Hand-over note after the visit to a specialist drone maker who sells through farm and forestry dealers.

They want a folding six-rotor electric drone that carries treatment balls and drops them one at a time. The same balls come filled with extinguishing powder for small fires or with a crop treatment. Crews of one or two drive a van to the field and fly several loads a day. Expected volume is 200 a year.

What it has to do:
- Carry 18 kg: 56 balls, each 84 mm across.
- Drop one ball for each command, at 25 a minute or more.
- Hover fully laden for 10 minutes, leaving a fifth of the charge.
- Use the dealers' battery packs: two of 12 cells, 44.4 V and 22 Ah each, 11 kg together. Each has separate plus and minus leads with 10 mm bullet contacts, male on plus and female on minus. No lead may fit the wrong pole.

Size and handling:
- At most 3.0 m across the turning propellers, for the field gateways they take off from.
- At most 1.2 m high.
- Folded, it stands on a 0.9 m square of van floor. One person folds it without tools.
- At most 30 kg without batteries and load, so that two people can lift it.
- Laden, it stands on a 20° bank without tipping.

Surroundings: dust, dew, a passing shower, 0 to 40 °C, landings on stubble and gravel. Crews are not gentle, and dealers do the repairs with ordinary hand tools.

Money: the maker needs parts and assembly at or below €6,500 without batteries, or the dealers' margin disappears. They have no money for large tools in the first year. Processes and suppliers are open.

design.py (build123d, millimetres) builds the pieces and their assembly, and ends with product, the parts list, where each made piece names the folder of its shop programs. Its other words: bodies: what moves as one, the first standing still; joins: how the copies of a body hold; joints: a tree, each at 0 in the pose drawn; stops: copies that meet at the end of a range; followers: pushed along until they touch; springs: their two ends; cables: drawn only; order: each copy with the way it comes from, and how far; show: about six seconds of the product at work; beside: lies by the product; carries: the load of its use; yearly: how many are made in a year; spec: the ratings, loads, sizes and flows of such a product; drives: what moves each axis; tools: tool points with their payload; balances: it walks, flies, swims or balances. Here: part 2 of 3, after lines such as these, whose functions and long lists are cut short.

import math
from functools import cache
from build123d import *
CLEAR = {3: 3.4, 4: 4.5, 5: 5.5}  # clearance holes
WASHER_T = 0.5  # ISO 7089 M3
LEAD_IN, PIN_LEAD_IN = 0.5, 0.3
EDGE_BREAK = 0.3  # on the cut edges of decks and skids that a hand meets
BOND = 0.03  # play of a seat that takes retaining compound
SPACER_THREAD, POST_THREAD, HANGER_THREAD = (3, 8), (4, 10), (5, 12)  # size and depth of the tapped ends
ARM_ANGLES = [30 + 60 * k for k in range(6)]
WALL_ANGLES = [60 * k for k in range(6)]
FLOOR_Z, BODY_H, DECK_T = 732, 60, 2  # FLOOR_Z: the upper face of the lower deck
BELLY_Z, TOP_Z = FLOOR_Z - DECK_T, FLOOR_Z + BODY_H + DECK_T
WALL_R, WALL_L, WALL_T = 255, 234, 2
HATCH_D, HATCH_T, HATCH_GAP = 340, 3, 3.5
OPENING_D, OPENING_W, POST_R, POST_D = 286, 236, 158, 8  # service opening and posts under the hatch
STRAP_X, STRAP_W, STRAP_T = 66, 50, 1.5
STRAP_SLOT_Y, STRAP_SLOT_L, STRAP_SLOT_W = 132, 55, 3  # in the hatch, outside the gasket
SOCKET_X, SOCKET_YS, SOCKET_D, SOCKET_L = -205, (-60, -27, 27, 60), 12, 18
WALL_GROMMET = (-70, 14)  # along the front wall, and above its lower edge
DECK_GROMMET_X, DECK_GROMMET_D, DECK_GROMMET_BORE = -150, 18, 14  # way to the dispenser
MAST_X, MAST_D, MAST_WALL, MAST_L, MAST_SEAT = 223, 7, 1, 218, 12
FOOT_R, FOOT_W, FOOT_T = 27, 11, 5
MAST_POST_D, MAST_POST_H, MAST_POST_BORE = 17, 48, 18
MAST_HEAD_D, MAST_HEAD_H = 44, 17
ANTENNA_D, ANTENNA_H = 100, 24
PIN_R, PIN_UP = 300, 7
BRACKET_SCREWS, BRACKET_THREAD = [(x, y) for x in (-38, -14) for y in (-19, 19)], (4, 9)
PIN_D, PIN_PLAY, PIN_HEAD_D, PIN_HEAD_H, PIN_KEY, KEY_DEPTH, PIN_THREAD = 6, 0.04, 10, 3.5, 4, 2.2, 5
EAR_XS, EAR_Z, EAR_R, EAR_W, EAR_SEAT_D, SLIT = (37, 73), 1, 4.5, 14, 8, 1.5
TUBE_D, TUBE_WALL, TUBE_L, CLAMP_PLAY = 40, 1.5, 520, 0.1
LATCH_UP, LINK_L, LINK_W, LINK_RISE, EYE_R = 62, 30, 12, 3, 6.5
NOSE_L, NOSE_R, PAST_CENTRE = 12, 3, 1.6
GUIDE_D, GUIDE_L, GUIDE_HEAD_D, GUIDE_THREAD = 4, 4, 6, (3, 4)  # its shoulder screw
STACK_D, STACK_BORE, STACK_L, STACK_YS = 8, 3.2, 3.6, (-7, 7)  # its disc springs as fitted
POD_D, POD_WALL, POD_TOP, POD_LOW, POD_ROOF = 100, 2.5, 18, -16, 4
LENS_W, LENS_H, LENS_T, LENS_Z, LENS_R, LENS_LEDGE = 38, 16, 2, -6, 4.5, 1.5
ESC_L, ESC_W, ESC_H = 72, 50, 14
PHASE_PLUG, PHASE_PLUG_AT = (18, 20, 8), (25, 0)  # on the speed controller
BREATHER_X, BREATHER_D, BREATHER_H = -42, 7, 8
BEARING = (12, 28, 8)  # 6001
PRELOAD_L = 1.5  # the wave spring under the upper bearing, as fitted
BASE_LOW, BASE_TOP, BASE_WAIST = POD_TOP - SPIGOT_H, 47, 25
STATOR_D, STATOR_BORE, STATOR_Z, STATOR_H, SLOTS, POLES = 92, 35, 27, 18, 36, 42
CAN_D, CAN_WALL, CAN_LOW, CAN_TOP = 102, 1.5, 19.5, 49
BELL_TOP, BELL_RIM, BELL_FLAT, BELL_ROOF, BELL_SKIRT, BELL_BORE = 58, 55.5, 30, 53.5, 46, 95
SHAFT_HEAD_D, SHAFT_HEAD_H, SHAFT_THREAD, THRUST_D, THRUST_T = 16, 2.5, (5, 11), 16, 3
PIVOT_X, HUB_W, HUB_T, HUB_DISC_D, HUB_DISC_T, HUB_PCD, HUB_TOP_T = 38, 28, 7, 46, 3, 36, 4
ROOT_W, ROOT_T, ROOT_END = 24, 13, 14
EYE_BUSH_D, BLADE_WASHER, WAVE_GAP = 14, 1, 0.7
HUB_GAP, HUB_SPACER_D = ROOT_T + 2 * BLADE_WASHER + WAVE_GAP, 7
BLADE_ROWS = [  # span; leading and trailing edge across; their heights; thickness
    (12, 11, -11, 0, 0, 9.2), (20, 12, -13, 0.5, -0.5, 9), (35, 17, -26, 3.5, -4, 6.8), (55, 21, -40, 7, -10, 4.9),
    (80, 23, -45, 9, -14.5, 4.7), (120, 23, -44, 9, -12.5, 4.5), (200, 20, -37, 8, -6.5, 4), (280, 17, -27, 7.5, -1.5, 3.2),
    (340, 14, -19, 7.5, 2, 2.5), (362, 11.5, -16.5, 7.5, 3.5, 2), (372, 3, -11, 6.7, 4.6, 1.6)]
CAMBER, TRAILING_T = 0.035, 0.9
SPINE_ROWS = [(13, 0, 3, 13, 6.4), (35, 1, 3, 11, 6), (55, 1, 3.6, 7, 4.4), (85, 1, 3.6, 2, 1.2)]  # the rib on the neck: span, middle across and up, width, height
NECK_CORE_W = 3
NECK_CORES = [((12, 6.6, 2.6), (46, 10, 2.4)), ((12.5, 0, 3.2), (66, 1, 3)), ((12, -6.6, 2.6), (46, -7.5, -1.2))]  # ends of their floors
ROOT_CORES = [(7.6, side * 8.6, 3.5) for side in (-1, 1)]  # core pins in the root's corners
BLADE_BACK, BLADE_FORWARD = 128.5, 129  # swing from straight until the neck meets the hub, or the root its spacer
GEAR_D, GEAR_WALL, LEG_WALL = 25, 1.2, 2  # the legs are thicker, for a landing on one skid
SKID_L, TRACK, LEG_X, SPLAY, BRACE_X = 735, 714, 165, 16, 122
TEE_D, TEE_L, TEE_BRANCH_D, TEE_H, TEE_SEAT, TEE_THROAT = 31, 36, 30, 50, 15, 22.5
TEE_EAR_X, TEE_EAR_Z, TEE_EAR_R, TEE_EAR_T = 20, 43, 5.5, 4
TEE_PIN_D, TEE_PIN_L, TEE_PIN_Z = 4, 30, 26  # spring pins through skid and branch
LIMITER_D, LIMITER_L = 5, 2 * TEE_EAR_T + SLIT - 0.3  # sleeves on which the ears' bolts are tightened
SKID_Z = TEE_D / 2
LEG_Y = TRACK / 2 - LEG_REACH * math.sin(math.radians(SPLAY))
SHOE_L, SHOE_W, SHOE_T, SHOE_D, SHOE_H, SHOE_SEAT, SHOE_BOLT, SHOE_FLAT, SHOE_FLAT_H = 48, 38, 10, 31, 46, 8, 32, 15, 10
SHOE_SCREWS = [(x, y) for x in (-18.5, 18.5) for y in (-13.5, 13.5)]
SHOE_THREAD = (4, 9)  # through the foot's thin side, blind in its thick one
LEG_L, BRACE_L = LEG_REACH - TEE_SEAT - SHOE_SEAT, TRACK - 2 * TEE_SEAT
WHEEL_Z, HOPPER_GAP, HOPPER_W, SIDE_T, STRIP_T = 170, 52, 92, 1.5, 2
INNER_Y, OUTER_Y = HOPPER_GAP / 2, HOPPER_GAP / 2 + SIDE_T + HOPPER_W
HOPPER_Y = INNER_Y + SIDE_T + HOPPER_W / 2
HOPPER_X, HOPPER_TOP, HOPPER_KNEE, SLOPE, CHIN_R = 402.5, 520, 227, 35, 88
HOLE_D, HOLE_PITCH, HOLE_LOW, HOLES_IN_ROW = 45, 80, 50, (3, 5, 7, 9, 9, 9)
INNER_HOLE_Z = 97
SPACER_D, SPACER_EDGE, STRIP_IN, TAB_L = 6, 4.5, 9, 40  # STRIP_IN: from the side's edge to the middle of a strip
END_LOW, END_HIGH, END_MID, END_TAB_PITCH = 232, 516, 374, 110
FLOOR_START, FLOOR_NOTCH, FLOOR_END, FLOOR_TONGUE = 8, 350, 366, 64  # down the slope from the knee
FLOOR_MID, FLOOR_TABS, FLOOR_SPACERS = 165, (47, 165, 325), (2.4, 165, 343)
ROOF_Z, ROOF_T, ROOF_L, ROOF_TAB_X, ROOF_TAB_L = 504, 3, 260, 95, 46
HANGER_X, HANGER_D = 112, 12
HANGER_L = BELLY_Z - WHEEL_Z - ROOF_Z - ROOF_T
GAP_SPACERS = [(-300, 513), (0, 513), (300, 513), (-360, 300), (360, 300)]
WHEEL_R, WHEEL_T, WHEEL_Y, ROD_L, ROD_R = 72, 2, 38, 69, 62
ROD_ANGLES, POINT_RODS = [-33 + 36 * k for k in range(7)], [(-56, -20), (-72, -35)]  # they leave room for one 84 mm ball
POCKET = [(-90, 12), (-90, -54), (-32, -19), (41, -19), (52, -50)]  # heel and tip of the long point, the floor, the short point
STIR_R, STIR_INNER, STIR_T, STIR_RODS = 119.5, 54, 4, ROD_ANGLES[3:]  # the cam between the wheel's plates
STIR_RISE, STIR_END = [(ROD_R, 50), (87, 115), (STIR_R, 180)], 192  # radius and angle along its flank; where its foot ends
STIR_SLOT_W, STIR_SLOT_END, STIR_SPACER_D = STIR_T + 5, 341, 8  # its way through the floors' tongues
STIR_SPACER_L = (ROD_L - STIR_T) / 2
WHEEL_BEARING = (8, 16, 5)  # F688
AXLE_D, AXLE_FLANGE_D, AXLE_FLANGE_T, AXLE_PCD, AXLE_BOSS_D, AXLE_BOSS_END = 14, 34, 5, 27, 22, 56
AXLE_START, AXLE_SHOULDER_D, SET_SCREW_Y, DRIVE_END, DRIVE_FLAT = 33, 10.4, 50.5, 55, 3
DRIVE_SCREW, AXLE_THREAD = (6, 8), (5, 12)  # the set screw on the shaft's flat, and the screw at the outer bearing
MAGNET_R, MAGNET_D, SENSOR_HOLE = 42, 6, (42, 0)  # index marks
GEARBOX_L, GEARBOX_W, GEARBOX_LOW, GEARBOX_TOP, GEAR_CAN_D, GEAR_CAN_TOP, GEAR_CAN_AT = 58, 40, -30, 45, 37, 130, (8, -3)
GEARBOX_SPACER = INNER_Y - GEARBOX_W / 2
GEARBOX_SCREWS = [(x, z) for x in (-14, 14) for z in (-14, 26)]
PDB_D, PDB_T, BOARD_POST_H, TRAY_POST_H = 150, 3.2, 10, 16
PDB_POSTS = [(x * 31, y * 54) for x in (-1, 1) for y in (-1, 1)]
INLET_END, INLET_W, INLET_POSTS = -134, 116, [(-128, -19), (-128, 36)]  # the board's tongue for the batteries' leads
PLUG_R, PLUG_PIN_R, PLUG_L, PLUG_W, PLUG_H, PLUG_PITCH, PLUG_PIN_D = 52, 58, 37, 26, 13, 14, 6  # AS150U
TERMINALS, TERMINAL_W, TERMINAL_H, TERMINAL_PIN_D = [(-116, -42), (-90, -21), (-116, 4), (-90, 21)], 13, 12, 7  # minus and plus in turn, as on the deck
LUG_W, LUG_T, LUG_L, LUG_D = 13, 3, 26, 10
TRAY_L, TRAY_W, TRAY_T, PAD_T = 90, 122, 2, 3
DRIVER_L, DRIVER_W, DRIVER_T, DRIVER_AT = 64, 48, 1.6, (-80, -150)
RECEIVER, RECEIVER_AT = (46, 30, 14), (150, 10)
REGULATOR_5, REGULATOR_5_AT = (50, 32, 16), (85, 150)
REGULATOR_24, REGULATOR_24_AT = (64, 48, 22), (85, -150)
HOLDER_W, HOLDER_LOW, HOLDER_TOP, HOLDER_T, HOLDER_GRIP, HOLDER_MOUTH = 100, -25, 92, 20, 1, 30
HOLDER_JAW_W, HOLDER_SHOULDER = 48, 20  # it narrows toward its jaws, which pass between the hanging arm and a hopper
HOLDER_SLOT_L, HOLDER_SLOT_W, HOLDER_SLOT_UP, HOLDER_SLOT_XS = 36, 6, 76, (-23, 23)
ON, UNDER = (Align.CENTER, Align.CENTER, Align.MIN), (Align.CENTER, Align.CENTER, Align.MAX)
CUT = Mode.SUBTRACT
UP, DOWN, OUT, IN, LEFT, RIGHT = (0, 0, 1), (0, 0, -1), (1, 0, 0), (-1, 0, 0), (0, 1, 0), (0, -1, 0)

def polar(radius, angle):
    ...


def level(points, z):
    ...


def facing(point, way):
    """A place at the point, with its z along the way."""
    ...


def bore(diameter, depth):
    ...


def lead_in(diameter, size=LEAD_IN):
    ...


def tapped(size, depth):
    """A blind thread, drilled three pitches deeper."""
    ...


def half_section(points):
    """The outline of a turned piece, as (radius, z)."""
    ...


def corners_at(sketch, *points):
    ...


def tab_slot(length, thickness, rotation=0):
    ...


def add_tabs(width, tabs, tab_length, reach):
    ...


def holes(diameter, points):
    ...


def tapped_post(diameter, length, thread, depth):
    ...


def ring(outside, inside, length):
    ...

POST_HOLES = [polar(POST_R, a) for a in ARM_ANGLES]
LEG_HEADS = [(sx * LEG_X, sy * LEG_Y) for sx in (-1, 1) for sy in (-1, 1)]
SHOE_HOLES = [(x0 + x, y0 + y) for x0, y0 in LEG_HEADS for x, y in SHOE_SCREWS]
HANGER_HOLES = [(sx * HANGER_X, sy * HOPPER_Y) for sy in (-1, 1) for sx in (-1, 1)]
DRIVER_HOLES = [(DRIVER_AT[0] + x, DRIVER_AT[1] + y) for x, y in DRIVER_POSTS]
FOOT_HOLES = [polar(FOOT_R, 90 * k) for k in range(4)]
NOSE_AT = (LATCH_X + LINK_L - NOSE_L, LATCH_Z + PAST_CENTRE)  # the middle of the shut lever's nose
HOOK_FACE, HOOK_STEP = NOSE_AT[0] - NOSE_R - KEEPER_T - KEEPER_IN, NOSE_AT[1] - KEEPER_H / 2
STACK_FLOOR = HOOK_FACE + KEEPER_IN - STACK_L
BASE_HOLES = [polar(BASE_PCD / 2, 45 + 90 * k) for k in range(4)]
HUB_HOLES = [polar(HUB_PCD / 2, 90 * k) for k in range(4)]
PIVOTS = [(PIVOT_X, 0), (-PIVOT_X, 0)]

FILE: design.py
# ---------------------------------------------------------------- propeller
def make_propeller_hub():
    with BuildPart() as hub:
        with BuildSketch() as plan:
            SlotCenterToCenter(2 * PIVOT_X, HUB_W)
            Circle(HUB_DISC_D / 2)
            fillet([v for v in plan.vertices() if 1 < abs(v.X) < HUB_DISC_D / 2], 6)
        extrude(amount=HUB_DISC_T)
        with BuildSketch():
            SlotCenterToCenter(2 * PIVOT_X, HUB_W)
        extrude(amount=HUB_T)
        with Locations((0, 0, HUB_T)):
            bore(SHAFT_HEAD_D, HUB_T)
        with Locations(facing((0, 0, 0), DOWN)):
            lead_in(SHAFT_HEAD_D)
        with Locations(*[(x, y, HUB_T) for x, y in HUB_HOLES]):
            bore(CLEAR[4], HUB_T)
        with Locations(*[(x, y, HUB_T) for x, y in PIVOTS]):
            bore(PIN_D, HUB_T)
            lead_in(PIN_D, PIN_LEAD_IN)
    return hub.part


def make_hub_plate():
    with BuildPart() as plate:
        with BuildSketch():
            SlotCenterToCenter(2 * PIVOT_X, HUB_W)
            holes(PIN_D, PIVOTS)
            holes(CLEAR[4], HUB_HOLES[::2] + [(0, 0)])
        extrude(amount=HUB_TOP_T)
        with Locations(*level(PIVOTS, HUB_TOP_T)):
            lead_in(PIN_D, PIN_LEAD_IN)
    return plate.part


def make_hub_spacer():
    return ring(HUB_SPACER_D, CLEAR[4], HUB_GAP)


def make_eye_bush():
    return ring(EYE_BUSH_D, PIN_D + 0.1, HUB_GAP)


def blade_stations(count=36):
    """Rows at even steps, on curves that pass through BLADE_ROWS and never overshoot them."""
    rows = BLADE_ROWS
    steps = [math.hypot(b[0] - a[0], 3 * (b[1] - a[1]), 3 * (b[2] - a[2])) for a, b in zip(rows, rows[1:])]
    rates = [[(v - u) / h for u, v in zip(a, b)] for a, b, h in zip(rows, rows[1:], steps)]
    slopes = [rates[0], *([2 * p * q / (p + q) if p * q > 0 else 0 for p, q in zip(a, b)] for a, b in zip(rates, rates[1:])), rates[-1]]
    stations = []
    for i in range(count):
        s, k = i * sum(steps) / (count - 1), 0
        while k < len(steps) - 1 and s > steps[k]:
            s, k = s - steps[k], k + 1
        t, h = s / steps[k], steps[k]
        stations.append([(1 + 2 * t) * (1 - t) ** 2 * a + t * (1 - t) ** 2 * h * p + t * t * (3 - 2 * t) * b + t * t * (t - 1) * h * q
                         for a, b, p, q in zip(rows[k], rows[k + 1], slopes[k], slopes[k + 1])])
    return stations


def aerofoil(span, lead, trail, lead_z, trail_z, thickness, count=20):
    """One section: oval at the root, a cambered foil with a blunt trailing edge from 50 mm on."""
    foil = min(max((span - ROOT_END) / 36, 0), 1)
    points = []
    for k in range(count):
        turn = 2 * math.pi * (k + 0.5) / count
        along = (1 - math.cos(turn)) / 2
        full = abs(math.sin(turn)) * (1 + foil * 0.6 * math.cos(turn)) / (1 + foil * 0.14)
        half = TRAILING_T / 2 * abs(math.sin(turn)) ** 0.3 + (thickness - TRAILING_T) / 2 * full
        middle = lead_z + (trail_z - lead_z) * along + foil * CAMBER * (lead - trail) * 4 * along * (1 - along)
        points.append((span, lead + (trail - lead) * along, middle + math.copysign(half, math.sin(turn))))
    points = points[count // 4:] + points[:count // 4]
    return Face(Wire([Edge.make_spline(points, periodic=True, parameters=list(range(count + 1)))]))


@cache
def make_blade_ccw():
    """The eye is an unbroken ring on a wide bush: about 50 MPa at the 2.3 kN of full speed, and half that in hover."""
    with BuildPart() as blade:
        with BuildSketch():
            Circle(ROOT_W / 2)
            Rectangle(ROOT_END, ROOT_W, align=(Align.MIN, Align.CENTER))
        extrude(amount=ROOT_T / 2, both=True, taper=1.5)
        loft([aerofoil(*row) for row in blade_stations()])
        for span, y, z, width, height in SPINE_ROWS:
            with BuildSketch(Plane.YZ.offset(span)), Locations((y, z)):
                Ellipse(width / 2, height / 2)
        loft()
        for start, end in NECK_CORES:  # the neck is cored out from below
            run = Vector(end) - Vector(start)
            with BuildSketch(Plane(start, x_dir=run, z_dir=run.cross(Vector(UP).cross(run)))):
                SlotCenterPoint((run.length / 2, 0), (0, 0), NECK_CORE_W)
            extrude(amount=-ROOT_T, taper=-2, mode=CUT)
        with Locations(*ROOT_CORES):
            bore(NECK_CORE_W, ROOT_T)
        with Locations((0, 0, ROOT_T / 2)):
            bore(EYE_BUSH_D + 0.15, ROOT_T)
    return blade.part


def make_blade_cw():
    with BuildPart() as blade:
        add(make_blade_ccw())
        mirror(about=Plane.XZ, mode=Mode.REPLACE)
    return blade.part


def make_blade_holder():
    with BuildPart() as holder:
        with BuildSketch() as plan:
            flank = [(HOLDER_JAW_W / 2, HOLDER_LOW), (HOLDER_W / 2, HOLDER_SHOULDER), (HOLDER_W / 2, HOLDER_TOP)]
            Polygon(*flank, *[(-x, y) for x, y in reversed(flank)], align=None)
            fillet([v for v in plan.vertices() if v.Y > 0], 12)
            Circle((TUBE_D - HOLDER_GRIP) / 2, mode=CUT)
            Rectangle(HOLDER_MOUTH, TUBE_D, align=(Align.CENTER, Align.MAX), mode=CUT)
            fillet(corners_at(plan, (-HOLDER_MOUTH / 2, HOLDER_LOW), (HOLDER_MOUTH / 2, HOLDER_LOW)), 6)
            with Locations(*[(x, HOLDER_SLOT_UP) for x in HOLDER_SLOT_XS]):
                SlotOverall(HOLDER_SLOT_L, HOLDER_SLOT_W, mode=CUT)
        extrude(amount=HOLDER_T)
    return holder.part


# ---------------------------------------------------------------- landing gear
def gear_tube(length, cross_holes, wall=GEAR_WALL):
    """cross_holes: diameter, height, and turn from y about the tube."""
    with BuildPart() as tube:
        add(ring(GEAR_D, GEAR_D - 2 * wall, length))
        for diameter, z, turn in cross_holes:
            with Locations(Rot(0, 0, turn) * facing((0, GEAR_D / 2, z), LEFT)):
                bore(diameter, GEAR_D)
    return tube.part


PIN_FROM_END = TEE_PIN_Z - TEE_SEAT
LEG_HOLES = [(CLEAR[4], SHOE_BOLT - SHOE_SEAT, 0), (TEE_PIN_D, LEG_L - PIN_FROM_END, 0)]
BRACE_HOLES = [(TEE_PIN_D, z, 0) for z in (PIN_FROM_END, BRACE_L - PIN_FROM_END)]
SKID_HOLES = [(TEE_PIN_D, SKID_L / 2 + side * x, turn) for x, turn in ((LEG_X, SPLAY), (BRACE_X, 90)) for side in (-1, 1)]


def make_leg():
    return gear_tube(LEG_L, LEG_HOLES, LEG_WALL)


def make_skid():
    """It is drilled for the brace at both ends, so that one skid serves both sides."""
    with BuildPart() as skid:
        add(gear_tube(SKID_L, SKID_HOLES))
        chamfer(skid.faces().filter_by(Plane.XY).edges(), EDGE_BREAK)
    return skid.part


def make_brace():
    return gear_tube(BRACE_L, BRACE_HOLES)


def make_leg_socket():
    """The leg runs along +z from the deck, whose underside passes through the origin at the leg's splay."""
    deck = Plane.XY.rotated((SPLAY, 0, 0))
    with BuildPart() as socket:
        with BuildSketch(Plane.XY.offset(SHOE_T)):
            RectangleRounded(SHOE_L, SHOE_W, 5)
        extrude(amount=-2 * SHOE_T)
        split(bisect_by=deck, keep=Keep.TOP)
        with Locations((0, 0, SHOE_T)):
            Cylinder(SHOE_D / 2, SHOE_H - SHOE_T, align=ON)
        with Locations((0, 0, SHOE_H)):
            bore(GEAR_D + CLAMP_PLAY, SHOE_H - SHOE_SEAT)
            lead_in(GEAR_D + CLAMP_PLAY)
        with Locations(facing((0, SHOE_D / 2, SHOE_BOLT), LEFT)):
            bore(CLEAR[4], SHOE_D)
        with Locations(*[(0, side * (SHOE_FLAT + 1), SHOE_BOLT) for side in (-1, 1)]):
            Box(SHOE_D, 2, SHOE_FLAT_H, mode=CUT)
        with Locations(*[deck.location * facing((x, y, 0), DOWN) for x, y in SHOE_SCREWS]):
            tapped(*SHOE_THREAD)
    return socket.part


def tee_body():
    """The tee before its bores, slit and holes."""
    with BuildPart() as tee:
        Cylinder(TEE_D / 2, TEE_L, rotation=(0, 90, 0))
        Cylinder(TEE_BRANCH_D / 2, TEE_H, align=ON)
        with BuildSketch(Plane.XZ), Locations((0, TEE_EAR_Z)):
            SlotCenterToCenter(2 * TEE_EAR_X, 2 * TEE_EAR_R)
        extrude(amount=SLIT / 2 + TEE_EAR_T, both=True, taper=1.5)
    return tee.part


def make_tee(pin_holes=True):
    """A strap round the skid. A pin holds each tube; the two bolts only take up the play on the branch's tube."""
    with BuildPart() as tee:
        add(tee_body())
        Cylinder((GEAR_D + CLAMP_PLAY) / 2, TEE_L, rotation=(0, 90, 0), mode=CUT)
        with Locations((0, 0, TEE_H)):
            bore(GEAR_D + CLAMP_PLAY, TEE_H - TEE_SEAT)
            bore(TEE_THROAT, TEE_H)
        Box(4 * TEE_EAR_X, SLIT, TEE_H, align=ON, mode=CUT)
        with Locations(*[facing((side * TEE_EAR_X, TEE_D / 2, TEE_EAR_Z), LEFT) for side in (-1, 1)]):
            bore(LIMITER_D + 0.1, TEE_D)
        if pin_holes:
            with Locations(*[facing((0, TEE_D / 2, z), LEFT) for z in (0, TEE_PIN_Z)]):
                bore(TEE_PIN_D, TEE_D)
    return tee.part


def make_ear_limiter():
    return ring(LIMITER_D, CLEAR[3], LIMITER_L)


# ---------------------------------------------------------------- hoppers
def on_slope(down, inward, side=1):
    """A point of a hopper's side, down the floor's slope from the knee and in from the edge."""
    c, s = polar(1, SLOPE)
    return side * (HOPPER_X - down * c - inward * s), HOPPER_KNEE - down * s + inward * c


CROSS_SPACERS = [point for side in (-1, 1) for point in (
    (side * ROOF_TAB_X, HOPPER_TOP - 7), (side * (HOPPER_X - SPACER_EDGE), HOPPER_TOP - SPACER_EDGE), (side * (HOPPER_X - SPACER_EDGE), END_MID),
    *[on_slope(down, SPACER_EDGE, side) for down in FLOOR_SPACERS])]
END_TABS = (-END_TAB_PITCH, 0, END_TAB_PITCH)


def side_outline():
    """What the inner and outer sides share."""
    chin = (0, HOPPER_KNEE - HOPPER_X * math.tan(math.radians(SLOPE)))
    with BuildSketch() as sheet:
        Polygon(chin, (HOPPER_X, HOPPER_KNEE), (HOPPER_X, HOPPER_TOP), (-HOPPER_X, HOPPER_TOP), (-HOPPER_X, HOPPER_KNEE), align=None)
        fillet([v for v in sheet.vertices() if abs(v.X) > 1], SPACER_EDGE)
        fillet(corners_at(sheet, chin), CHIN_R)
        holes(CLEAR[3], CROSS_SPACERS)
        holes(WHEEL_BEARING[1] + 0.1, [(0, 0)])
        for side in (-1, 1):
            with Locations(*[(side * (HOPPER_X - STRIP_IN), END_MID + z) for z in END_TABS]):
                tab_slot(TAB_L, STRIP_T, 90)
            with Locations(*[on_slope(down, STRIP_IN, side) for down in FLOOR_TABS]):
                tab_slot(TAB_L, STRIP_T, side * SLOPE)
            with Locations((side * ROOF_TAB_X, ROOF_Z + ROOF_T / 2)):
                tab_slot(ROOF_TAB_L, ROOF_T)
    return sheet.sketch


def make_outer_side():
    with BuildPart() as side:
        with BuildSketch():
            add(side_outline())
            holes(HOLE_D, [((k - (count - 1) / 2) * HOLE_PITCH, HOLE_LOW + row * HOLE_PITCH) for row, count in enumerate(HOLES_IN_ROW) for k in range(count)])
        extrude(amount=SIDE_T)
    return side.part


def make_inner_side():
    with BuildPart() as side:
        with BuildSketch():
            add(side_outline())
            holes(HOLE_D, [(0, INNER_HOLE_Z)])
            holes(CLEAR[3], GAP_SPACERS)
            holes(CLEAR[4], GEARBOX_SCREWS + [SENSOR_HOLE])
        extrude(amount=SIDE_T)
    return side.part


def make_end_strip():
    with BuildPart() as strip:
        with BuildSketch():
            Rectangle(END_HIGH - END_LOW, HOPPER_W)
            add_tabs(HOPPER_W, END_TABS, TAB_L, SIDE_T)
            holes(HOLE_D, [(k * HOLE_PITCH, 0) for k in (-1, 0, 1)])
        extrude(amount=STRIP_T)
    return strip.part


def make_floor_strip():
    """x runs down the slope; the tongue reaches between the wheel's plates."""
    with BuildPart() as strip:
        with BuildSketch() as plan:
            with Locations((FLOOR_START, 0)):
                Rectangle(FLOOR_NOTCH - FLOOR_START, HOPPER_W, align=(Align.MIN, Align.CENTER))
                Rectangle(FLOOR_END - FLOOR_START, FLOOR_TONGUE, align=(Align.MIN, Align.CENTER))
            fillet([v for v in plan.vertices() if abs(v.Y) < HOPPER_W / 2 - 1], 3)
            add_tabs(HOPPER_W, FLOOR_TABS, TAB_L, SIDE_T)
            with Locations((FLOOR_END, 0)):
                SlotOverall(2 * (FLOOR_END - STIR_SLOT_END), STIR_SLOT_W, mode=CUT)
            holes(HOLE_D, [(FLOOR_MID + k * HOLE_PITCH, 0) for k in (-1, 0, 1)])
        extrude(amount=STRIP_T)
    return strip.part


def make_hopper_roof():
    with BuildPart() as roof:
        with BuildSketch():
            Rectangle(ROOF_L, HOPPER_W)
            add_tabs(HOPPER_W, (-ROOF_TAB_X, ROOF_TAB_X), ROOF_TAB_L, SIDE_T)
            holes(CLEAR[5], [(-HANGER_X, 0), (HANGER_X, 0)])
            SlotOverall(2 * HOLE_PITCH, HOLE_D, mode=CUT)
        extrude(amount=ROOF_T)
    return roof.part


def make_cross_spacer():
    return tapped_post(SPACER_D, HOPPER_W, *SPACER_THREAD)


def make_gap_spacer():
    return tapped_post(SPACER_D, HOPPER_GAP, *SPACER_THREAD)


def make_wheel_rod():
    return tapped_post(SPACER_D, ROD_L, *SPACER_THREAD)


def make_hanger():
    return tapped_post(HANGER_D, HANGER_L, *HANGER_THREAD)


def make_gearbox_spacer():
    return ring(POST_D, CLEAR[4], GEARBOX_SPACER)


ROD_HOLES = [polar(ROD_R, a) for a in ROD_ANGLES] + POINT_RODS
AXLE_HOLES = [polar(AXLE_PCD / 2, 90 + 120 * k) for k in range(3)]
MAGNET_HOLES = [(MAGNET_R, 0), (-MAGNET_R, 0)]


def make_wheel_plate():
    """One pocket. The long point leads with its back; the rods and the floor's tongue hold the next one back."""
    with BuildPart() as plate:
        with BuildSketch() as plan:
            with BuildLine():
                edge = Polyline(polar(WHEEL_R, 125), *POCKET[:-1], polar(WHEEL_R, math.degrees(math.atan2(POCKET[-1][1], POCKET[-1][0]))))
                ThreePointArc(edge @ 1, polar(WHEEL_R, 45), edge @ 0)
            make_face()
            fillet(corners_at(plan, POCKET[0]), 40)
            fillet(corners_at(plan, *POCKET[2:4]), 10)
            fillet(corners_at(plan, POCKET[1], POCKET[4]), 1)
            holes(AXLE_D, [(0, 0)])
            holes(CLEAR[3], ROD_HOLES + AXLE_HOLES)
            holes(MAGNET_D + 0.1, MAGNET_HOLES)
        extrude(amount=WHEEL_T)
    return plate.part


STIR_HOLES = [polar(ROD_R, a) for a in STIR_RODS]


def make_stirrer():
    """Once a turn it lifts the balls' centres to 161 from the axis, past where they can arch, and lets them fall as the pocket comes round."""
    start = STIR_RISE[0][1]
    with BuildPart() as cam:
        with BuildSketch() as plan:
            with BuildLine():
                flank = ThreePointArc(*[polar(*point) for point in STIR_RISE])
                foot = ThreePointArc(polar(STIR_INNER, STIR_END), polar(STIR_INNER, 120), polar(STIR_INNER, start))
                Line(flank @ 1, foot @ 0)
                Line(foot @ 1, flank @ 0)
            make_face()
            fillet(plan.vertices(), 3)
            holes(SPACER_D + 0.1, STIR_HOLES)
        extrude(amount=STIR_T)
    return cam.part


def make_stirrer_spacer():
    return ring(STIR_SPACER_D, SPACER_D + 0.1, STIR_SPACER_L)


FLANGE_Y, JOURNAL_Y = WHEEL_Y + WHEEL_T, OUTER_Y + SIDE_T + 1.1 - WHEEL_BEARING[2]
AXLE_END = JOURNAL_Y + WHEEL_BEARING[2] - 0.2  # short of the inner ring's face, so that its screw clamps
AXLE_SEAT, JOURNAL_R = (AXLE_D - 0.1) / 2, (WHEEL_BEARING[0] - BOND) / 2
AXLE_PROFILE = [(AXLE_SEAT - LEAD_IN, AXLE_START), (AXLE_SEAT, AXLE_START + LEAD_IN), (AXLE_SEAT, FLANGE_Y), (AXLE_FLANGE_D / 2, FLANGE_Y), (AXLE_FLANGE_D / 2, FLANGE_Y + AXLE_FLANGE_T),
                (AXLE_BOSS_D / 2, FLANGE_Y + AXLE_FLANGE_T), (AXLE_BOSS_D / 2, AXLE_BOSS_END), (AXLE_SEAT, AXLE_BOSS_END + 4), (AXLE_SEAT, JOURNAL_Y - 4), (AXLE_SHOULDER_D / 2, JOURNAL_Y - 2),
                (AXLE_SHOULDER_D / 2, JOURNAL_Y), (JOURNAL_R, JOURNAL_Y), (JOURNAL_R, AXLE_END - LEAD_IN), (JOURNAL_R - LEAD_IN, AXLE_END)]


def make_wheel_axle():
    """z is the distance from the middle of the gear motor."""
    with BuildPart() as axle:
        revolve(half_section([(0, AXLE_START), *AXLE_PROFILE, (0, AXLE_END)]), Axis.Z)
        with Locations(facing((0, 0, AXLE_START), DOWN)):
            bore(WHEEL_BEARING[0], DRIVE_END + 2 - AXLE_START)
            lead_in(WHEEL_BEARING[0])
        with Locations(*[(x, y, FLANGE_Y + AXLE_FLANGE_T) for x, y in AXLE_HOLES]):
            bore(3, AXLE_FLANGE_T)
        with Locations(facing((0, -AXLE_BOSS_D / 2, SET_SCREW_Y), RIGHT)):
            bore(DRIVE_SCREW[0], AXLE_BOSS_D / 2)
        with Locations((0, 0, AXLE_END)):
            tapped(*AXLE_THREAD)
    return axle.part


# ---------------------------------------------------------------- bought parts
def key_socket(across, top, depth):
    with BuildSketch(Plane.XY.offset(top - depth)) as key:
        RegularPolygon(across / 2, 6, major_radius=False)
    extrude(key.sketch, depth, mode=CUT)


def make_button_screw(size, length):
    head, height, key = {3: (5.7, 1.65, 2), 4: (7.6, 2.2, 2.5), 5: (9.5, 2.75, 3), 6: (10.5, 3.3, 4)}[size]  # ISO 7380
    with BuildPart() as screw:
        revolve(half_section([(0, -length), (size / 2, -length), (size / 2, 0), (head / 2, 0), (head / 2, 0.2 * height), (0.4 * head, 0.65 * height), (0.24 * head, height), (0, height)]), Axis.Z)
        key_socket(key, height, 0.6 * height)
    return screw.part


def make_cap_screw(size, length):
    head, key = {3: (5.5, 2.5), 4: (7, 3)}[size]  # ISO 4762
    with BuildPart() as screw:
        Cylinder(head / 2, size, align=ON)
        Cylinder(size / 2, length, align=UNDER)
        key_socket(key, size, 0.55 * size)
    return screw.part


def make_set_screw(size, length):
    with BuildPart() as screw:  # ISO 4026
        Cylinder(size / 2, length, align=UNDER)
        key_socket(size / 2, 0, size / 2)
    return screw.part


def make_keeper_screw():
    with BuildPart() as screw:  # z = 0 is its shoulder's end
        Cylinder(GUIDE_THREAD[0] / 2, GUIDE_THREAD[1], align=UNDER)
        Cylinder(GUIDE_D / 2 - 0.01, GUIDE_L, align=ON)
        with Locations((0, 0, GUIDE_L)):
            Cylinder(GUIDE_HEAD_D / 2, 3, align=ON)
        key_socket(2, GUIDE_L + 3, 1.6)
    return screw.part


def make_breather():
    with BuildPart() as plug:
        Cylinder(BREATHER_D / 2, BREATHER_H, align=ON)
        fillet(plug.edges().sort_by(Axis.Z)[-1], 1.5)
        Cylinder(2, 4, align=UNDER)
        key_socket(2.5, BREATHER_H, 2)
    return plug.part


def make_lock_nut(size):
    across, body, height = {3: (5.5, 2.4, 4), 4: (7, 3.2, 5), 5: (8, 4.7, 6.2)}[size]  # ISO 10511
    with BuildPart() as nut:
        with BuildSketch():
            RegularPolygon(across / 2, 6, major_radius=False)
        extrude(amount=body)
        Cylinder(0.46 * across, height, align=ON)
        Cylinder(size / 2, height, align=ON, mode=CUT)
    return nut.part


def make_standoff(length, stud=0):
    with BuildPart() as post:
        with BuildSketch():
            RegularPolygon(2.75, 6, major_radius=False)
        extrude(amount=length)
        with Locations((0, 0, length)):
            bore(3, 7 if stud else length)
        if stud:
            Cylinder(1.5, stud, align=UNDER)
    return post.part


def make_flanged_ring():
    """The outer ring of an F688; z = 0 is under its flange."""
    with BuildPart() as outer:
        Cylinder(9, 1.1, align=ON)
        Cylinder(WHEEL_BEARING[1] / 2, WHEEL_BEARING[2] - 1.1, align=UNDER)
        Cylinder(5.4, 4 * WHEEL_BEARING[2], mode=CUT)
    return outer.part


def make_stator():
    with BuildPart() as stator:
        with BuildSketch():
            Circle(STATOR_D / 2)
            with PolarLocations(STATOR_D / 2, SLOTS):
                Rectangle(22, 1.2, mode=CUT)
            holes(STATOR_BORE, [(0, 0)])
            holes(10, [polar(26.5, 45 * k) for k in range(8)])
        extrude(amount=STATOR_H)
        with BuildSketch(Plane.XY.offset(-2.5)), PolarLocations(39.5, SLOTS, 180 / SLOTS):  # the coils' ends
            Rectangle(9, 4.6)
        extrude(amount=STATOR_H + 5)
    return stator.part


def make_magnet_can():
    with BuildPart() as can:
        with Locations((0, 0, CAN_LOW)):
            add(ring(CAN_D, CAN_D - 2 * CAN_WALL, CAN_TOP - CAN_LOW))
        with BuildSketch(Plane.XY.offset(STATOR_Z)), PolarLocations(STATOR_D / 2 + 0.6, POLES):
            Rectangle(3.2, 5.4, align=(Align.MIN, Align.CENTER))
        extrude(amount=STATOR_H)
    return can.part

def make_speed_controller():
    with BuildPart() as unit:
        with BuildSketch():
            RectangleRounded(ESC_L, ESC_W, 6)
        extrude(amount=ESC_H)
        with Locations((ESC_L / 2, 0, 0)):  # the lamp's stalk
            Box(20, 20, 3, align=(Align.MIN, Align.CENTER, Align.MIN))
        with Locations((ESC_L / 2 + 20, 0, 0)):
            Box(3, 28, LENS_H, align=ON)
        with Locations((*PHASE_PLUG_AT, ESC_H)):  # the motor's socket with its plug
            Box(*PHASE_PLUG, align=ON)
    return unit.part


def make_gear_motor():
    with BuildPart() as motor:
        with BuildSketch(Plane.XZ) as case, Locations((0, GEARBOX_LOW)):
            RectangleRounded(GEARBOX_L, GEARBOX_TOP - GEARBOX_LOW, 8, align=(Align.CENTER, Align.MIN))
            holes(WHEEL_BEARING[0] + 0.05, [(0, -GEARBOX_LOW)])
        extrude(amount=GEARBOX_W / 2, both=True)
        with Locations(*[facing((x, side * GEARBOX_W / 2, z), (0, side, 0)) for x, z in GEARBOX_SCREWS for side in (-1, 1)]):
            bore(4, 10)
    return motor.part


def make_gear_motor_can():
    with BuildPart() as can:
        Cylinder(GEAR_CAN_D / 2, GEAR_CAN_TOP - GEARBOX_TOP, align=ON)
        fillet(can.edges().sort_by(Axis.Z)[-1], 2)
        Cylinder(6, GEAR_CAN_TOP - GEARBOX_TOP + 3, align=ON)
    return can.part


def make_gear_motor_shaft():
    """Along z, with a flat at each end, half a turn apart."""
    with BuildPart() as shaft:
        Cylinder(JOURNAL_R, 2 * DRIVE_END)
        with Locations(*[(0, -side * (DRIVE_FLAT + 1), side * DRIVE_END) for side in (-1, 1)]):
            Box(8, 2, 30, mode=CUT)
    return shaft.part


def make_case(length, width, height):
    with BuildPart() as case:
        with BuildSketch():
            RectangleRounded(length, width, 3)
        extrude(amount=height)
        chamfer(case.edges().group_by(Axis.Z)[-1], 1)
    return case.part


def make_arm_plug():
    with BuildPart() as plug:
        Box(PLUG_L, PLUG_W, PLUG_H, align=(Align.MIN, Align.CENTER, Align.MIN))
        chamfer(plug.edges().filter_by(Axis.X).group_by(Axis.Y)[-1], 2.5)  # the key
    return plug.part


def make_battery_socket(pin=False):
    """A 10 mm contact with an M6 thread for the lug; pin: the shrouded male one."""
    mouth = [(6.5, 13), (6.5, 1), (5, 1), (5, 10), (4, 11), (0, 11)] if pin else [(5, 13), (5, -3), (0, -3)]
    with BuildPart() as socket:
        revolve(half_section([(0, -SOCKET_L), (SOCKET_D / 2, -SOCKET_L), (SOCKET_D / 2, 0), (8.5, 0), (8.5, 12), (7.5, 13), *mouth]), Axis.Z)
        with Locations(facing((0, 0, -SOCKET_L), DOWN)):
            bore(6, 10)
    return socket.part


def make_socket_nut():
    with BuildPart() as nut:
        with BuildSketch():
            RegularPolygon(8, 6, major_radius=False)
            Circle(SOCKET_D / 2, mode=CUT)
        extrude(amount=4)
    return nut.part


def make_battery_terminal():
    with BuildPart() as terminal:
        Box(TERMINAL_W, TERMINAL_W, TERMINAL_H, align=ON)
        Cylinder(TERMINAL_PIN_D / 2 - 0.1, PDB_T + 0.5, align=UNDER)
        with Locations((0, 0, TERMINAL_H)):
            bore(6, 10)
    return terminal.part


def make_cable_lug():
    with BuildPart() as lug:
        with BuildSketch():
            SlotCenterPoint((3, 0), (0, 0), LUG_W)
            Circle(3.2, mode=CUT)
        extrude(amount=LUG_T)
        with Locations(facing((LUG_L, 0, LUG_D / 2), OUT)):
            Cylinder(LUG_D / 2, 17, align=UNDER)
            bore(7, 14)
    return lug.part


def make_grommet(hole, inside, sheet):
    with BuildPart() as grommet:
        r, lip = hole / 2, hole / 2 + 2
        revolve(half_section([(inside / 2, -2), (lip, -2), (lip, 0), (r, 0), (r, sheet), (lip, sheet), (lip, sheet + 2), (inside / 2, sheet + 2)]), Axis.Z)
    return grommet.part


def make_antenna():
    r = ANTENNA_D / 2
    with BuildPart() as antenna:
        with BuildSketch(Plane.XZ) as section:
            with BuildLine():
                Polyline((0, ANTENNA_H), (0, 0), (r - 3, 0), (r, 14))
                ThreePointArc((r, 14), (r - 20, ANTENNA_H - 3), (0, ANTENNA_H))
            make_face()
            fillet(corners_at(section, (r - 3, 0), (r, 14)), 5)
        revolve(axis=Axis.Z)
        with Locations(facing((-r + 8, 0, 7), IN)):  # the lead's sleeve
            Cone(5.5, 3.5, 26, align=ON)
    return antenna.part


def make_strap():
    """An empty battery strap; z = 0 is the deck. It lies on the hatch, goes down through two slots and comes up round the rim."""
    slot, lid = STRAP_SLOT_Y - STRAP_T / 2, HATCH_GAP + HATCH_T
    under = [(-slot, 0), (-slot, lid), (slot, lid), (slot, 0)]
    loop = [(178, 0), (178, 19), (140, 21), (95, 14), (45, 30), (-20, 36), (-80, 16), (-135, 30), (-178, 22), (-178, 0)]
    with BuildPart() as strap:
        with BuildSketch(Plane.YZ) as band:
            Polygon(*under, *loop, align=None)
            fillet(corners_at(band, *loop[2:-2]), 45)
            fillet(corners_at(band, *loop[:2], *loop[-2:]), 8)
            offset(amount=-STRAP_T, mode=CUT)
        extrude(amount=STRAP_W / 2, both=True)
        with BuildSketch(Plane.XY.offset(16)), Locations((0, 158)):  # the buckle
            RectangleRounded(STRAP_W + 8, 22, 4)
            Rectangle(STRAP_W - 1, 12, mode=CUT)
        extrude(amount=6)
    return strap.part


# ---------------------------------------------------------------- putting it together
# Every screw without a lock nut goes in with thread lock. Round seats that are glued take retaining compound; laminate takes epoxy.
at, bodies = {}, {"frame": []}
joins, joints, drives, stops, followers, springs, cables = [], [], [], [], [], [], []


class Stage:
    """A stretch of the order of assembly. Places and ways are given in its frame."""

    def __init__(self, frame=Location(), body="frame", steps=None):
        self.frame, self.body, self.steps = frame, body, [] if steps is None else steps

    def within(self, place=Location(), body=None):
        return Stage(self.frame * place, body or self.body, self.steps)

    def aside(self, place=Location(), body=None):
        return Stage(self.frame * place, body or self.body)

    def point(self, *point):
        return [round(v, 4) for v in (self.frame * Pos(*point)).position]

    def way(self, way):
        return [round(v, 6) for v in ((self.frame * Pos(*way)).position - self.frame.position).normalized()]

    def copy(self, piece, place=Location(), body=None):
        at.setdefault(piece, []).append(self.frame * place)
        name = f"{piece}-{len(at[piece])}"
        bodies.setdefault(body or self.body, []).append(name)
        return name

    def step(self, names, way=UP, travel=60):
        self.steps.append({"put": list(names), "from": self.way(way), "travel": travel})
        return names

    def put(self, piece, place=Location(), way=UP, travel=60):
        return self.step([self.copy(piece, place)], way, travel)[0]

    def fasten(self, piece, points, way=UP, travel=30):
        """Screws, nuts or posts that stand on the points and point along the way."""
        return self.step([self.copy(piece, facing(point, way)) for point in points], way, travel)

    def take(self, name, group, way=UP, travel=60, others=()):
        self.steps.append({"group": name, "steps": group.steps})
        self.step(["@" + name, *others], way, travel)

    def joint(self, kind, name, on, moves, axis, **more):
        joints.append({"name": name, "type": kind, "on": on, "moves": moves, "at": self.point(0, 0, 0), "axis": self.way(axis), **more})

    def hinge(self, *words, **more):
        self.joint("hinge", *words, **more)

    def run(self, *knots):
        """Points of a cable, each (x, y, z) or ((x, y, z), way); without a way it heads from the point before to the next."""
        spots = [k[0] if len(k) == 2 else k for k in knots]
        ways = [k[1] if len(k) == 2 else tuple(Vector(spots[min(i + 1, len(spots) - 1)]) - Vector(spots[max(i - 1, 0)])) for i, k in enumerate(knots)]
        return [[self.body, self.point(*spot), self.way(way)] for spot, way in zip(spots, ways)]


def cable(diameter, colour, *runs):
    cables.append({"d": diameter, "finish": f"{colour} rubber", "through": [knot for run in runs for knot in run]})


def corner(angle):
    return Rot(0, 0, angle) * Pos(PIN_R, 0, FLOOR_Z + PIN_UP)


PDB_Z = FLOOR_Z + BOARD_POST_H + PDB_T
TRAY_Z = PDB_Z + TRAY_POST_H
FC_Z = TRAY_Z + TRAY_T + PAD_T
DRIVER_Z = FLOOR_Z + BOARD_POST_H + DRIVER_T
BRACKET_HOLES = [tuple((corner(a) * Pos(x, y)).position)[:2] for a in ARM_ANGLES for x, y in BRACKET_SCREWS]
ANTENNA_Z = TOP_Z + FOOT_T + MAST_POST_H - MAST_POST_BORE + MAST_L - MAST_SEAT + MAST_HEAD_H


def leg_foot(x, side):
    """Where a leg's axis meets its skid's, with z up the leg."""
    return Pos(x, side * TRACK / 2, SKID_Z) * Rot(side * SPLAY, 0, 0)


def leg_head(x, side):
    """Where a leg's axis meets the lower deck, with z down the leg."""
    return Pos(x, side * LEG_Y, BELLY_Z) * Rot(0, 0, 90 + 90 * side) * Rot(180 - SPLAY, 0, 0)


def lug_ends(k):
    """The places of the two lugs of a battery lead, under its socket and on its terminal; their barrels face each other."""
    (x, y), socket_y = TERMINALS[k], SOCKET_YS[k]
    heading = math.degrees(math.atan2(y - socket_y, x - SOCKET_X))
    return Pos(SOCKET_X, socket_y, TOP_Z - SOCKET_L) * Rot(0, 0, heading) * Rot(180, 0, 0), Pos(x, y, PDB_Z + TERMINAL_H) * Rot(0, 0, heading + 180)


def bolt_lug(stage):
    stage.put("Cable lug", way=(-1, 0, 1.5), travel=60)
    stage.fasten("Button screw M6x10", [(0, 0, LUG_T)], travel=20)


def build_body(main):
    main.steps.append({"put": [main.copy("Lower deck", Pos(0, 0, BELLY_Z))]})
    deck = "Lower deck-1"
    main.step([main.copy("Root bracket", corner(a)) for a in ARM_ANGLES])
    main.fasten("Deck post", level(POST_HOLES, FLOOR_Z))
    main.fasten("Deck screw", level(BRACKET_HOLES + POST_HOLES, BELLY_Z), DOWN)
    main.step([main.copy("Leg pillar", Pos(x, y, FLOOR_Z)) for x, y in LEG_HEADS])
    joins.append([main.put("Deck grommet", Pos(DECK_GROMMET_X, 0, BELLY_Z)), deck, "snap"])

    main.fasten("Board post", level(PDB_POSTS + INLET_POSTS + DRIVER_HOLES, FLOOR_Z))
    main.fasten("Button screw M3x6", level(PDB_POSTS + INLET_POSTS + DRIVER_HOLES, BELLY_Z), DOWN)
    board = main.aside(Pos(0, 0, PDB_Z))
    power = board.put("Power board", Pos(0, 0, -PDB_T))
    joins.extend([plug, power, "solder"] for plug in board.step([board.copy("Arm plug", Rot(0, 0, a) * Pos(PLUG_R, 0, 0)) for a in ARM_ANGLES]))
    joins.extend([terminal, power, "solder"] for terminal in board.step([board.copy("Battery terminal", Pos(x, y)) for x, y in TERMINALS]))
    main.take("power board", board)
    main.fasten("Button screw M3x8", level(INLET_POSTS, PDB_Z))
    main.fasten("Tray post", level(PDB_POSTS, PDB_Z))
    tray = main.put("Tray", Pos(0, 0, TRAY_Z))
    main.fasten("Button screw M3x6", level(PDB_POSTS, TRAY_Z + TRAY_T))
    pad = main.put("Damping pad", Pos(0, 0, TRAY_Z + TRAY_T))
    joins.extend([[pad, tray, "glue"], [main.put("Flight controller", Pos(0, 0, FC_Z)), pad, "glue"]])  # the pad is self-adhesive
    main.put("Dispenser board", Pos(*DRIVER_AT, DRIVER_Z - DRIVER_T))  # for service it comes out with its posts, undone from below
    main.fasten("Button screw M3x6", level(DRIVER_HOLES, DRIVER_Z))
    for piece, where in (("Receiver", RECEIVER_AT), ("Flight regulator", REGULATOR_5_AT), ("Dispenser regulator", REGULATOR_24_AT)):
        joins.append([main.put(piece, Pos(*where, FLOOR_Z)), deck, "glue"])  # double-sided foam tape

    upright = Pos(WALL_R, 0, FLOOR_Z + BODY_H / 2) * Location(Plane.YZ)
    main.step([main.copy("Side wall" if a else "Front wall", Rot(0, 0, a) * upright) for a in WALL_ANGLES], UP, 80)
    joins.append([main.put("Wall grommet", facing((WALL_R, WALL_GROMMET[0], FLOOR_Z + WALL_GROMMET[1]), OUT), OUT), "Front wall-1", "snap"])

    lid = main.aside(Pos(0, 0, TOP_Z))
    upper = lid.put("Upper deck", Pos(0, 0, -DECK_T))
    lid.step([lid.copy(("Minus socket", "Plus socket")[k % 2], Pos(SOCKET_X, y, 0)) for k, y in enumerate(SOCKET_YS)])
    lid.fasten("Socket nut", [(SOCKET_X, y, -DECK_T) for y in SOCKET_YS], DOWN)
    for k in range(len(SOCKET_YS)):
        bolt_lug(Stage(lug_ends(k)[0], steps=lid.steps))
    joins.append([lid.put("Hatch gasket"), upper, "glue"])  # self-adhesive
    mast = lid.within(Pos(MAST_X, 0, 0))
    mast.put("Mast foot")
    mast.fasten("Cap screw M3x12", level(FOOT_HOLES, FOOT_T))
    mast.fasten("Lock nut M3", level(FOOT_HOLES, -DECK_T), DOWN)
    post = mast.put("Mast post", Pos(0, 0, FOOT_T))
    mast.fasten("Button screw M5x12", [(0, 0, 0)], DOWN)
    rod = mast.put("Mast", Pos(0, 0, FOOT_T + MAST_POST_H - MAST_POST_BORE))
    head = mast.put("Mast head", Pos(0, 0, ANTENNA_Z - TOP_Z - MAST_HEAD_H))
    joins.extend([[rod, post, "glue"], [head, rod, "glue"], [mast.put("Antenna", Pos(0, 0, ANTENNA_Z - TOP_Z)), head, "glue"]])
    main.take("upper deck", lid)
    main.fasten("Deck screw", level(BRACKET_HOLES, TOP_Z))
    main.step([main.copy("Leg socket", leg_head(x, side)) for side in (-1, 1) for x in (-LEG_X, LEG_X)], DOWN)
    main.fasten("Leg bolt", level(SHOE_HOLES, TOP_Z), UP, 80)
    for k in range(len(TERMINALS)):  # through the opening
        bolt_lug(main.within(lug_ends(k)[1]))


def close_hatch(main):
    main.fasten("Hatch spacer", level(POST_HOLES, TOP_Z))
    main.put("Hatch", Pos(0, 0, TOP_Z + HATCH_GAP))
    main.fasten("Hatch screw", level(POST_HOLES, TOP_Z + HATCH_GAP + HATCH_T))
    straps = [main.copy("Battery strap", Pos(x, 0, TOP_Z)) for x in (-STRAP_X, STRAP_X)]
    main.steps.append({"put": straps, "in_place": "threaded"})
    joins.extend([strap, "Hatch-1", "rests"] for strap in straps)  # they are captive in its slots


def build_wheel(unit, side):
    """The wheel's own z runs outward along the shaft; the two stand half a turn apart."""
    wheel = unit.aside(Location(Plane.XZ) * Rot(0, 90 + 90 * side, 0), "wheels")
    laid = lambda z, thickness: Pos(0, 0, z) if side < 0 else Pos(0, 0, z + thickness) * Rot(180, 0, 0)
    spot = lambda points, z: [(x, -side * y, z) for x, y in points]
    wheel.put("Wheel axle", Rot(0, 0, 90 + 90 * side))
    inner = wheel.put("Wheel plate", laid(WHEEL_Y, WHEEL_T), DOWN)
    wheel.fasten("Button screw M3x6", spot(AXLE_HOLES, WHEEL_Y), DOWN)
    wheel.fasten("Wheel rod", spot(ROD_HOLES, FLANGE_Y), UP, 80)
    wheel.fasten("Cap screw M3x8", spot(ROD_HOLES, WHEEL_Y), DOWN)
    ends = [STIR_HOLES[0], STIR_HOLES[-1]]
    wheel.fasten("Stirrer spacer", spot(ends, FLANGE_Y), UP, 80)
    wheel.put("Stirrer", laid(FLANGE_Y + STIR_SPACER_L, STIR_T))
    wheel.fasten("Stirrer spacer", spot(ends, FLANGE_Y + STIR_SPACER_L + STIR_T), UP, 40)
    wheel.put("Wheel plate", laid(FLANGE_Y + ROD_L, WHEEL_T))
    wheel.fasten("Cap screw M3x8", spot(ROD_HOLES, FLANGE_Y + ROD_L + WHEEL_T))
    if side < 0:
        joins.extend([magnet, inner, "glue"] for magnet in wheel.fasten("Index magnet", level(MAGNET_HOLES, FLANGE_Y), DOWN))
    return wheel


def wall_bearing(stage, plate, y, way):
    """A flanged bearing whose flange lies on the plate's face at y."""
    place = facing((0, y, 0), way)
    outer, inner = stage.copy("Wheel bearing outer", place), stage.copy("Wheel bearing inner", place * Pos(0, 0, 1.1 - WHEEL_BEARING[2]), "wheels")
    stage.step([outer, inner], way, 20)
    joins.append([outer, plate, "glue"])
    return inner


def build_hoppers(main):
    unit = main.aside(Pos(0, 0, WHEEL_Z))
    across = lambda points, y: [(x, y, z) for x, z in points]
    sheet = lambda y, side: Pos(0, side * y + (side > 0) * SIDE_T, 0) * Location(Plane.XZ)
    case, can = unit.copy("Gear motor"), unit.copy("Gear motor can", Pos(*GEAR_CAN_AT, GEARBOX_TOP))
    shaft = unit.copy("Gear motor shaft", Location(Plane.XZ), "wheels")
    unit.steps.append({"put": [case, can, shaft]})
    inner_sides = {}
    for side in (-1, 1):
        out, back = (0, side, 0), (0, -side, 0)
        wall = unit.aside()
        plate = inner_sides[side] = wall.put("Inner side", sheet(INNER_Y, side))
        joins.append([wall_bearing(wall, plate, side * INNER_Y, back), shaft, "glue"])
        wall.fasten("Cross spacer", across(CROSS_SPACERS, side * (INNER_Y + SIDE_T)), out, 100)
        wall.fasten("Cap screw M3x8", across(CROSS_SPACERS, side * INNER_Y), back)
        if side < 0:
            wall.fasten("Gap spacer", across(GAP_SPACERS, -INNER_Y), back)
            wall.fasten("Cap screw M3x8", across(GAP_SPACERS, -INNER_Y - SIDE_T), out)
            joins.append([wall.put("Index sensor", Pos(MAGNET_R, -INNER_Y - SIDE_T, 0) * Location(Plane.XZ), out), plate, "glue"])
        unit.fasten("Gearbox spacer", across(GEARBOX_SCREWS, side * GEARBOX_W / 2), out)
        unit.take(f"inner side {side}", wall, out, 90)
        unit.fasten("Button screw M4x16", across(GEARBOX_SCREWS, side * (INNER_Y + SIDE_T)), out)
    unit.fasten("Cap screw M3x8", across(GAP_SPACERS, INNER_Y + SIDE_T), LEFT)
    for side in (-1, 1):
        out = (0, side, 0)
        hopper, knee, turns = unit.within(Pos(0, side * HOPPER_Y, 0)), on_slope(0, STRIP_IN + STRIP_T / 2), (Rot(0, 0, 0), Rot(0, 0, 180))
        wheel = build_wheel(unit, side)
        floors = [hopper.copy("Floor strip", turn * Pos(knee[0], 0, knee[1]) * Rot(0, 180 - SLOPE, 0)) for turn in turns]
        unit.take(f"wheel {side}", wheel, out, 110, floors)  # together, as the stirrer stands in a floor's slot
        Stage(wheel.frame, "wheels", unit.steps).fasten("Set screw", [(0, side * (DRIVE_FLAT + DRIVE_SCREW[1]), SET_SCREW_Y)], (0, side, 0), 12)
        ends = [hopper.put("End strip", turn * Pos(HOPPER_X - STRIP_IN - STRIP_T / 2, 0, END_MID) * Rot(0, 90, 0), out, 110) for turn in turns]
        roof = hopper.aside(Pos(0, 0, ROOF_Z))
        strips = [*floors, *ends, roof.put("Hopper roof")]
        joins.extend([strip, inner_sides[side], "glue"] for strip in strips)  # bonded upright in a jig, so that the outer side finds their tabs
        roof.fasten("Hanger", level([(-HANGER_X, 0), (HANGER_X, 0)], ROOF_T))
        roof.fasten("Button screw M5x12", level([(-HANGER_X, 0), (HANGER_X, 0)], 0), DOWN)
        unit.take(f"roof {side}", roof, out, 110)
        wall = unit.aside()
        plate = wall.put("Outer side", sheet(OUTER_Y, side))
        wall_bearing(wall, plate, side * (OUTER_Y + SIDE_T), out)  # it slips on the axle, so that the side comes off
        unit.take(f"outer side {side}", wall, out)
        unit.within(body="wheels").fasten("Button screw M5x10", [(0, side * (JOURNAL_Y + WHEEL_BEARING[2]), 0)], out)
        unit.fasten("Cap screw M3x8", across(CROSS_SPACERS, side * (OUTER_Y + SIDE_T)), out)
    main.take("hoppers", unit, DOWN, 100)
    main.fasten("Button screw M5x12", level(HANGER_HOLES, FLOOR_Z), UP, 80)
    unit.hinge("dispenser", "frame", "wheels", LEFT)
    drives.append({"joint": "dispenser", "by": [case, shaft], "rated": 5, "peak": 7, "speed": 96})  # the worm holds the wheels when it stands


def fix_tee(stage, tee, skid, branch):
    pins = stage.fasten("Tee pin", [(0, -TEE_PIN_L / 2, z) for z in (0, TEE_PIN_Z)], LEFT, 40)
    joins.extend([pin, piece, "press"] for pin, tube in zip(pins, (skid, branch)) for piece in (tee, tube))
    ears, face = lambda y: [(side * TEE_EAR_X, y, TEE_EAR_Z) for side in (-1, 1)], SLIT / 2 + TEE_EAR_T
    stage.fasten("Ear limiter", ears(-LIMITER_L / 2), LEFT)
    for way, fastener in ((LEFT, "Cap screw M3x16"), (RIGHT, "Lock nut M3")):
        stage.fasten("Washer M3", ears(way[1] * face), way)
        stage.fasten(fastener, ears(way[1] * (face + WASHER_T)), way)


def build_gear(main):
    tees = {}
    for side in (-1, 1):
        for x in (-LEG_X, LEG_X):
            head, foot = main.within(leg_head(x, side)), main.within(leg_foot(x, side) * Rot(0, 0, 90 - 90 * side))
            leg = head.put("Leg", Pos(0, 0, SHOE_SEAT), UP)
            head.fasten("Cap screw M4x40", [(0, SHOE_FLAT, SHOE_BOLT)], LEFT, 45)
            head.fasten("Lock nut M4", [(0, -SHOE_FLAT, SHOE_BOLT)], RIGHT, 10)
            tees.setdefault(side, []).append((foot, foot.put("Tee", way=DOWN), leg))
    cross = main.aside()
    brace = cross.put("Brace", Pos(BRACE_X, -BRACE_L / 2, SKID_Z) * Rot(-90, 0, 0))
    for side in (-1, 1):
        place = Pos(BRACE_X, side * TRACK / 2, SKID_Z) * Rot(0, 0, 90 - 90 * side) * Rot(90, 0, 0)
        tees[side].append((main.within(place), cross.within(place).put("Tee", way=DOWN), brace))
    main.take("brace", cross, DOWN)
    for side in (-1, 1):
        skid = main.put("Skid", Pos(0, side * TRACK / 2, SKID_Z) * Rot(0, 0, 90 - 90 * side) * Rot(0, 90, 0) * Pos(0, 0, -SKID_L / 2), OUT, 600)
        for stage, tee, tube in tees[side]:
            fix_tee(stage, tee, skid, tube)


def build_motor(pod, n, rotor_turn):
    """The outrunner, on the pod's axis."""
    motor = pod.aside()
    rotor = motor.within(rotor_turn, f"rotor {n}")
    base = motor.put("Motor base")
    for z, way in ((BASE_LOW, DOWN), (BASE_TOP - BEARING[2], UP)):
        outer, _ = motor.step([motor.copy("Motor bearing outer", Pos(0, 0, z)), rotor.copy("Motor bearing inner", Pos(0, 0, z))], way, 20)
        if way == DOWN:
            joins.append([outer, base, "glue"])
            motor.put("Bearing spring", Pos(0, 0, BASE_TOP - BEARING[2] - PRELOAD_L))
            rotor.put("Bearing spacer", Pos(0, 0, BASE_LOW + BEARING[2]))
    stator = motor.put("Stator", Pos(0, 0, STATOR_Z))
    spinner = rotor.aside()
    bell = spinner.put("Motor bell")
    shaft, can = spinner.put("Motor shaft"), spinner.put("Magnet can", way=DOWN)
    motor.take(f"bell {n}", spinner)
    rotor.put("Thrust cap", Pos(0, 0, BASE_LOW - THRUST_T), DOWN)
    rotor.fasten("Button screw M5x12", [(0, 0, BASE_LOW - THRUST_T)], DOWN)
    joins.extend([[stator, base, "glue"], [shaft, bell, "glue"], [can, bell, "glue"]])
    pod.take(f"motor {n}", motor)
    pod.fasten("Button screw M4x10", level(BASE_HOLES, POD_TOP - POD_ROOF), DOWN, 50)
    return stator, can


def build_propeller(rotor, n, clockwise, swings):
    """The two blades are paired to 0.1 g; propeller and bell are each balanced, with epoxy putty under the hub and in the bell."""
    hub, plate_z = rotor.aside(Pos(0, 0, BELL_TOP)), HUB_T + HUB_GAP
    hub.put("Propeller hub")
    hub.fasten("Hub spacer", level(HUB_HOLES[::2], HUB_T))
    hub.fasten("Eye bush", level(PIVOTS, HUB_T))
    hub.fasten("Blade washer", level(PIVOTS, HUB_T))
    roots = [hub.within(Rot(0, 0, 180 * k) * Pos(PIVOT_X, 0, HUB_T + BLADE_WASHER + ROOT_T / 2) * Rot(0, 0, swing), f"blade {n}{'ab'[k]}") for k, swing in enumerate(swings)]
    blades = [root.put("Clockwise blade" if clockwise else "Anticlockwise blade") for root in roots]
    above = hub.fasten("Blade washer", level(PIVOTS, HUB_T + BLADE_WASHER + ROOT_T))
    hub.fasten("Wave washer", level(PIVOTS, plate_z - WAVE_GAP))  # they give a blade 0.35 N m of friction, three times what its weight asks
    hub.put("Hub plate", Pos(0, 0, plate_z))
    hub.fasten("Blade pivot", level(PIVOTS, plate_z + HUB_TOP_T), UP, 40)
    hub.fasten("Lock nut M5", level(PIVOTS, 0), DOWN, 10)
    hub.fasten("Button screw M4x35", level(HUB_HOLES[::2], plate_z + HUB_TOP_T), UP, 40)
    rotor.take(f"propeller {n}", hub)
    rotor.fasten("Button screw M4x10", level(HUB_HOLES[1::2], BELL_TOP + HUB_DISC_T))
    low, high = (BLADE_FORWARD, BLADE_BACK) if clockwise else (BLADE_BACK, BLADE_FORWARD)
    for letter, swing, root, blade, washer in zip("ab", swings, roots, blades, above):
        root.hinge(f"blade fold {n}{letter}", rotor.body, root.body, UP, range=[-low - swing, high - swing], holds_by=[washer, blade])


def pin_through(stage, piece, width):
    stage.fasten(piece, [(0, width / 2, 0)], LEFT, width + 12)
    stage.fasten("Lock nut M5", [(0, -width / 2, 0)], RIGHT, 10)


LEVER_OPEN, LEVER_DOWN = 42.8, -136.7  # the lever's web meets the link's arch; from the raised link it swings down to the sleeve
LINK_OPEN, LINK_DOWN, LINK_HANG = 97.4, -66, -56  # the link meets the upper deck; the lever meets the folded sleeve; the latch lies on the folded arm's cable


def link_lift(lever):
    """How far the link has risen when the lever has turned so far on it, and the nose is still on the keeper's ledge."""
    nose = Vector(LINK_L, 0) + Vector(-NOSE_L, PAST_CENTRE).rotate(Axis.Z, lever)
    return round(math.degrees(math.asin(PAST_CENTRE / nose.length) - math.atan2(nose.Y, nose.X)), 1)


def build_keeper(arm, n):
    """Two stacks of six disc springs, each pressed 0.6, give the latch 490 N: three times what the arm's weight asks. Wear of 0.1 costs 80 N."""
    keeper, hook = arm.within(Pos(NOSE_AT[0], 0, NOSE_AT[1]), f"keeper {n}"), lambda x, y=0: (x, y, NOSE_AT[1])
    stacks = arm.fasten("Latch spring", [hook(STACK_FLOOR, y) for y in STACK_YS], OUT, 12)
    seat = keeper.put("Latch keeper", way=OUT, travel=12)
    screw, = arm.fasten("Keeper screw", [hook(HOOK_FACE)], OUT, 15)
    springs.extend({"copy": stack, "from": [arm.body, arm.point(*hook(STACK_FLOOR, y))], "to": [keeper.body, arm.point(*hook(STACK_FLOOR + STACK_L, y))]} for stack, y in zip(stacks, STACK_YS))
    return keeper, seat, screw


stowed = {"rotors": {}, "blades": {}, "levers": {}, "links": {}, "arms": {}}
spin = {}
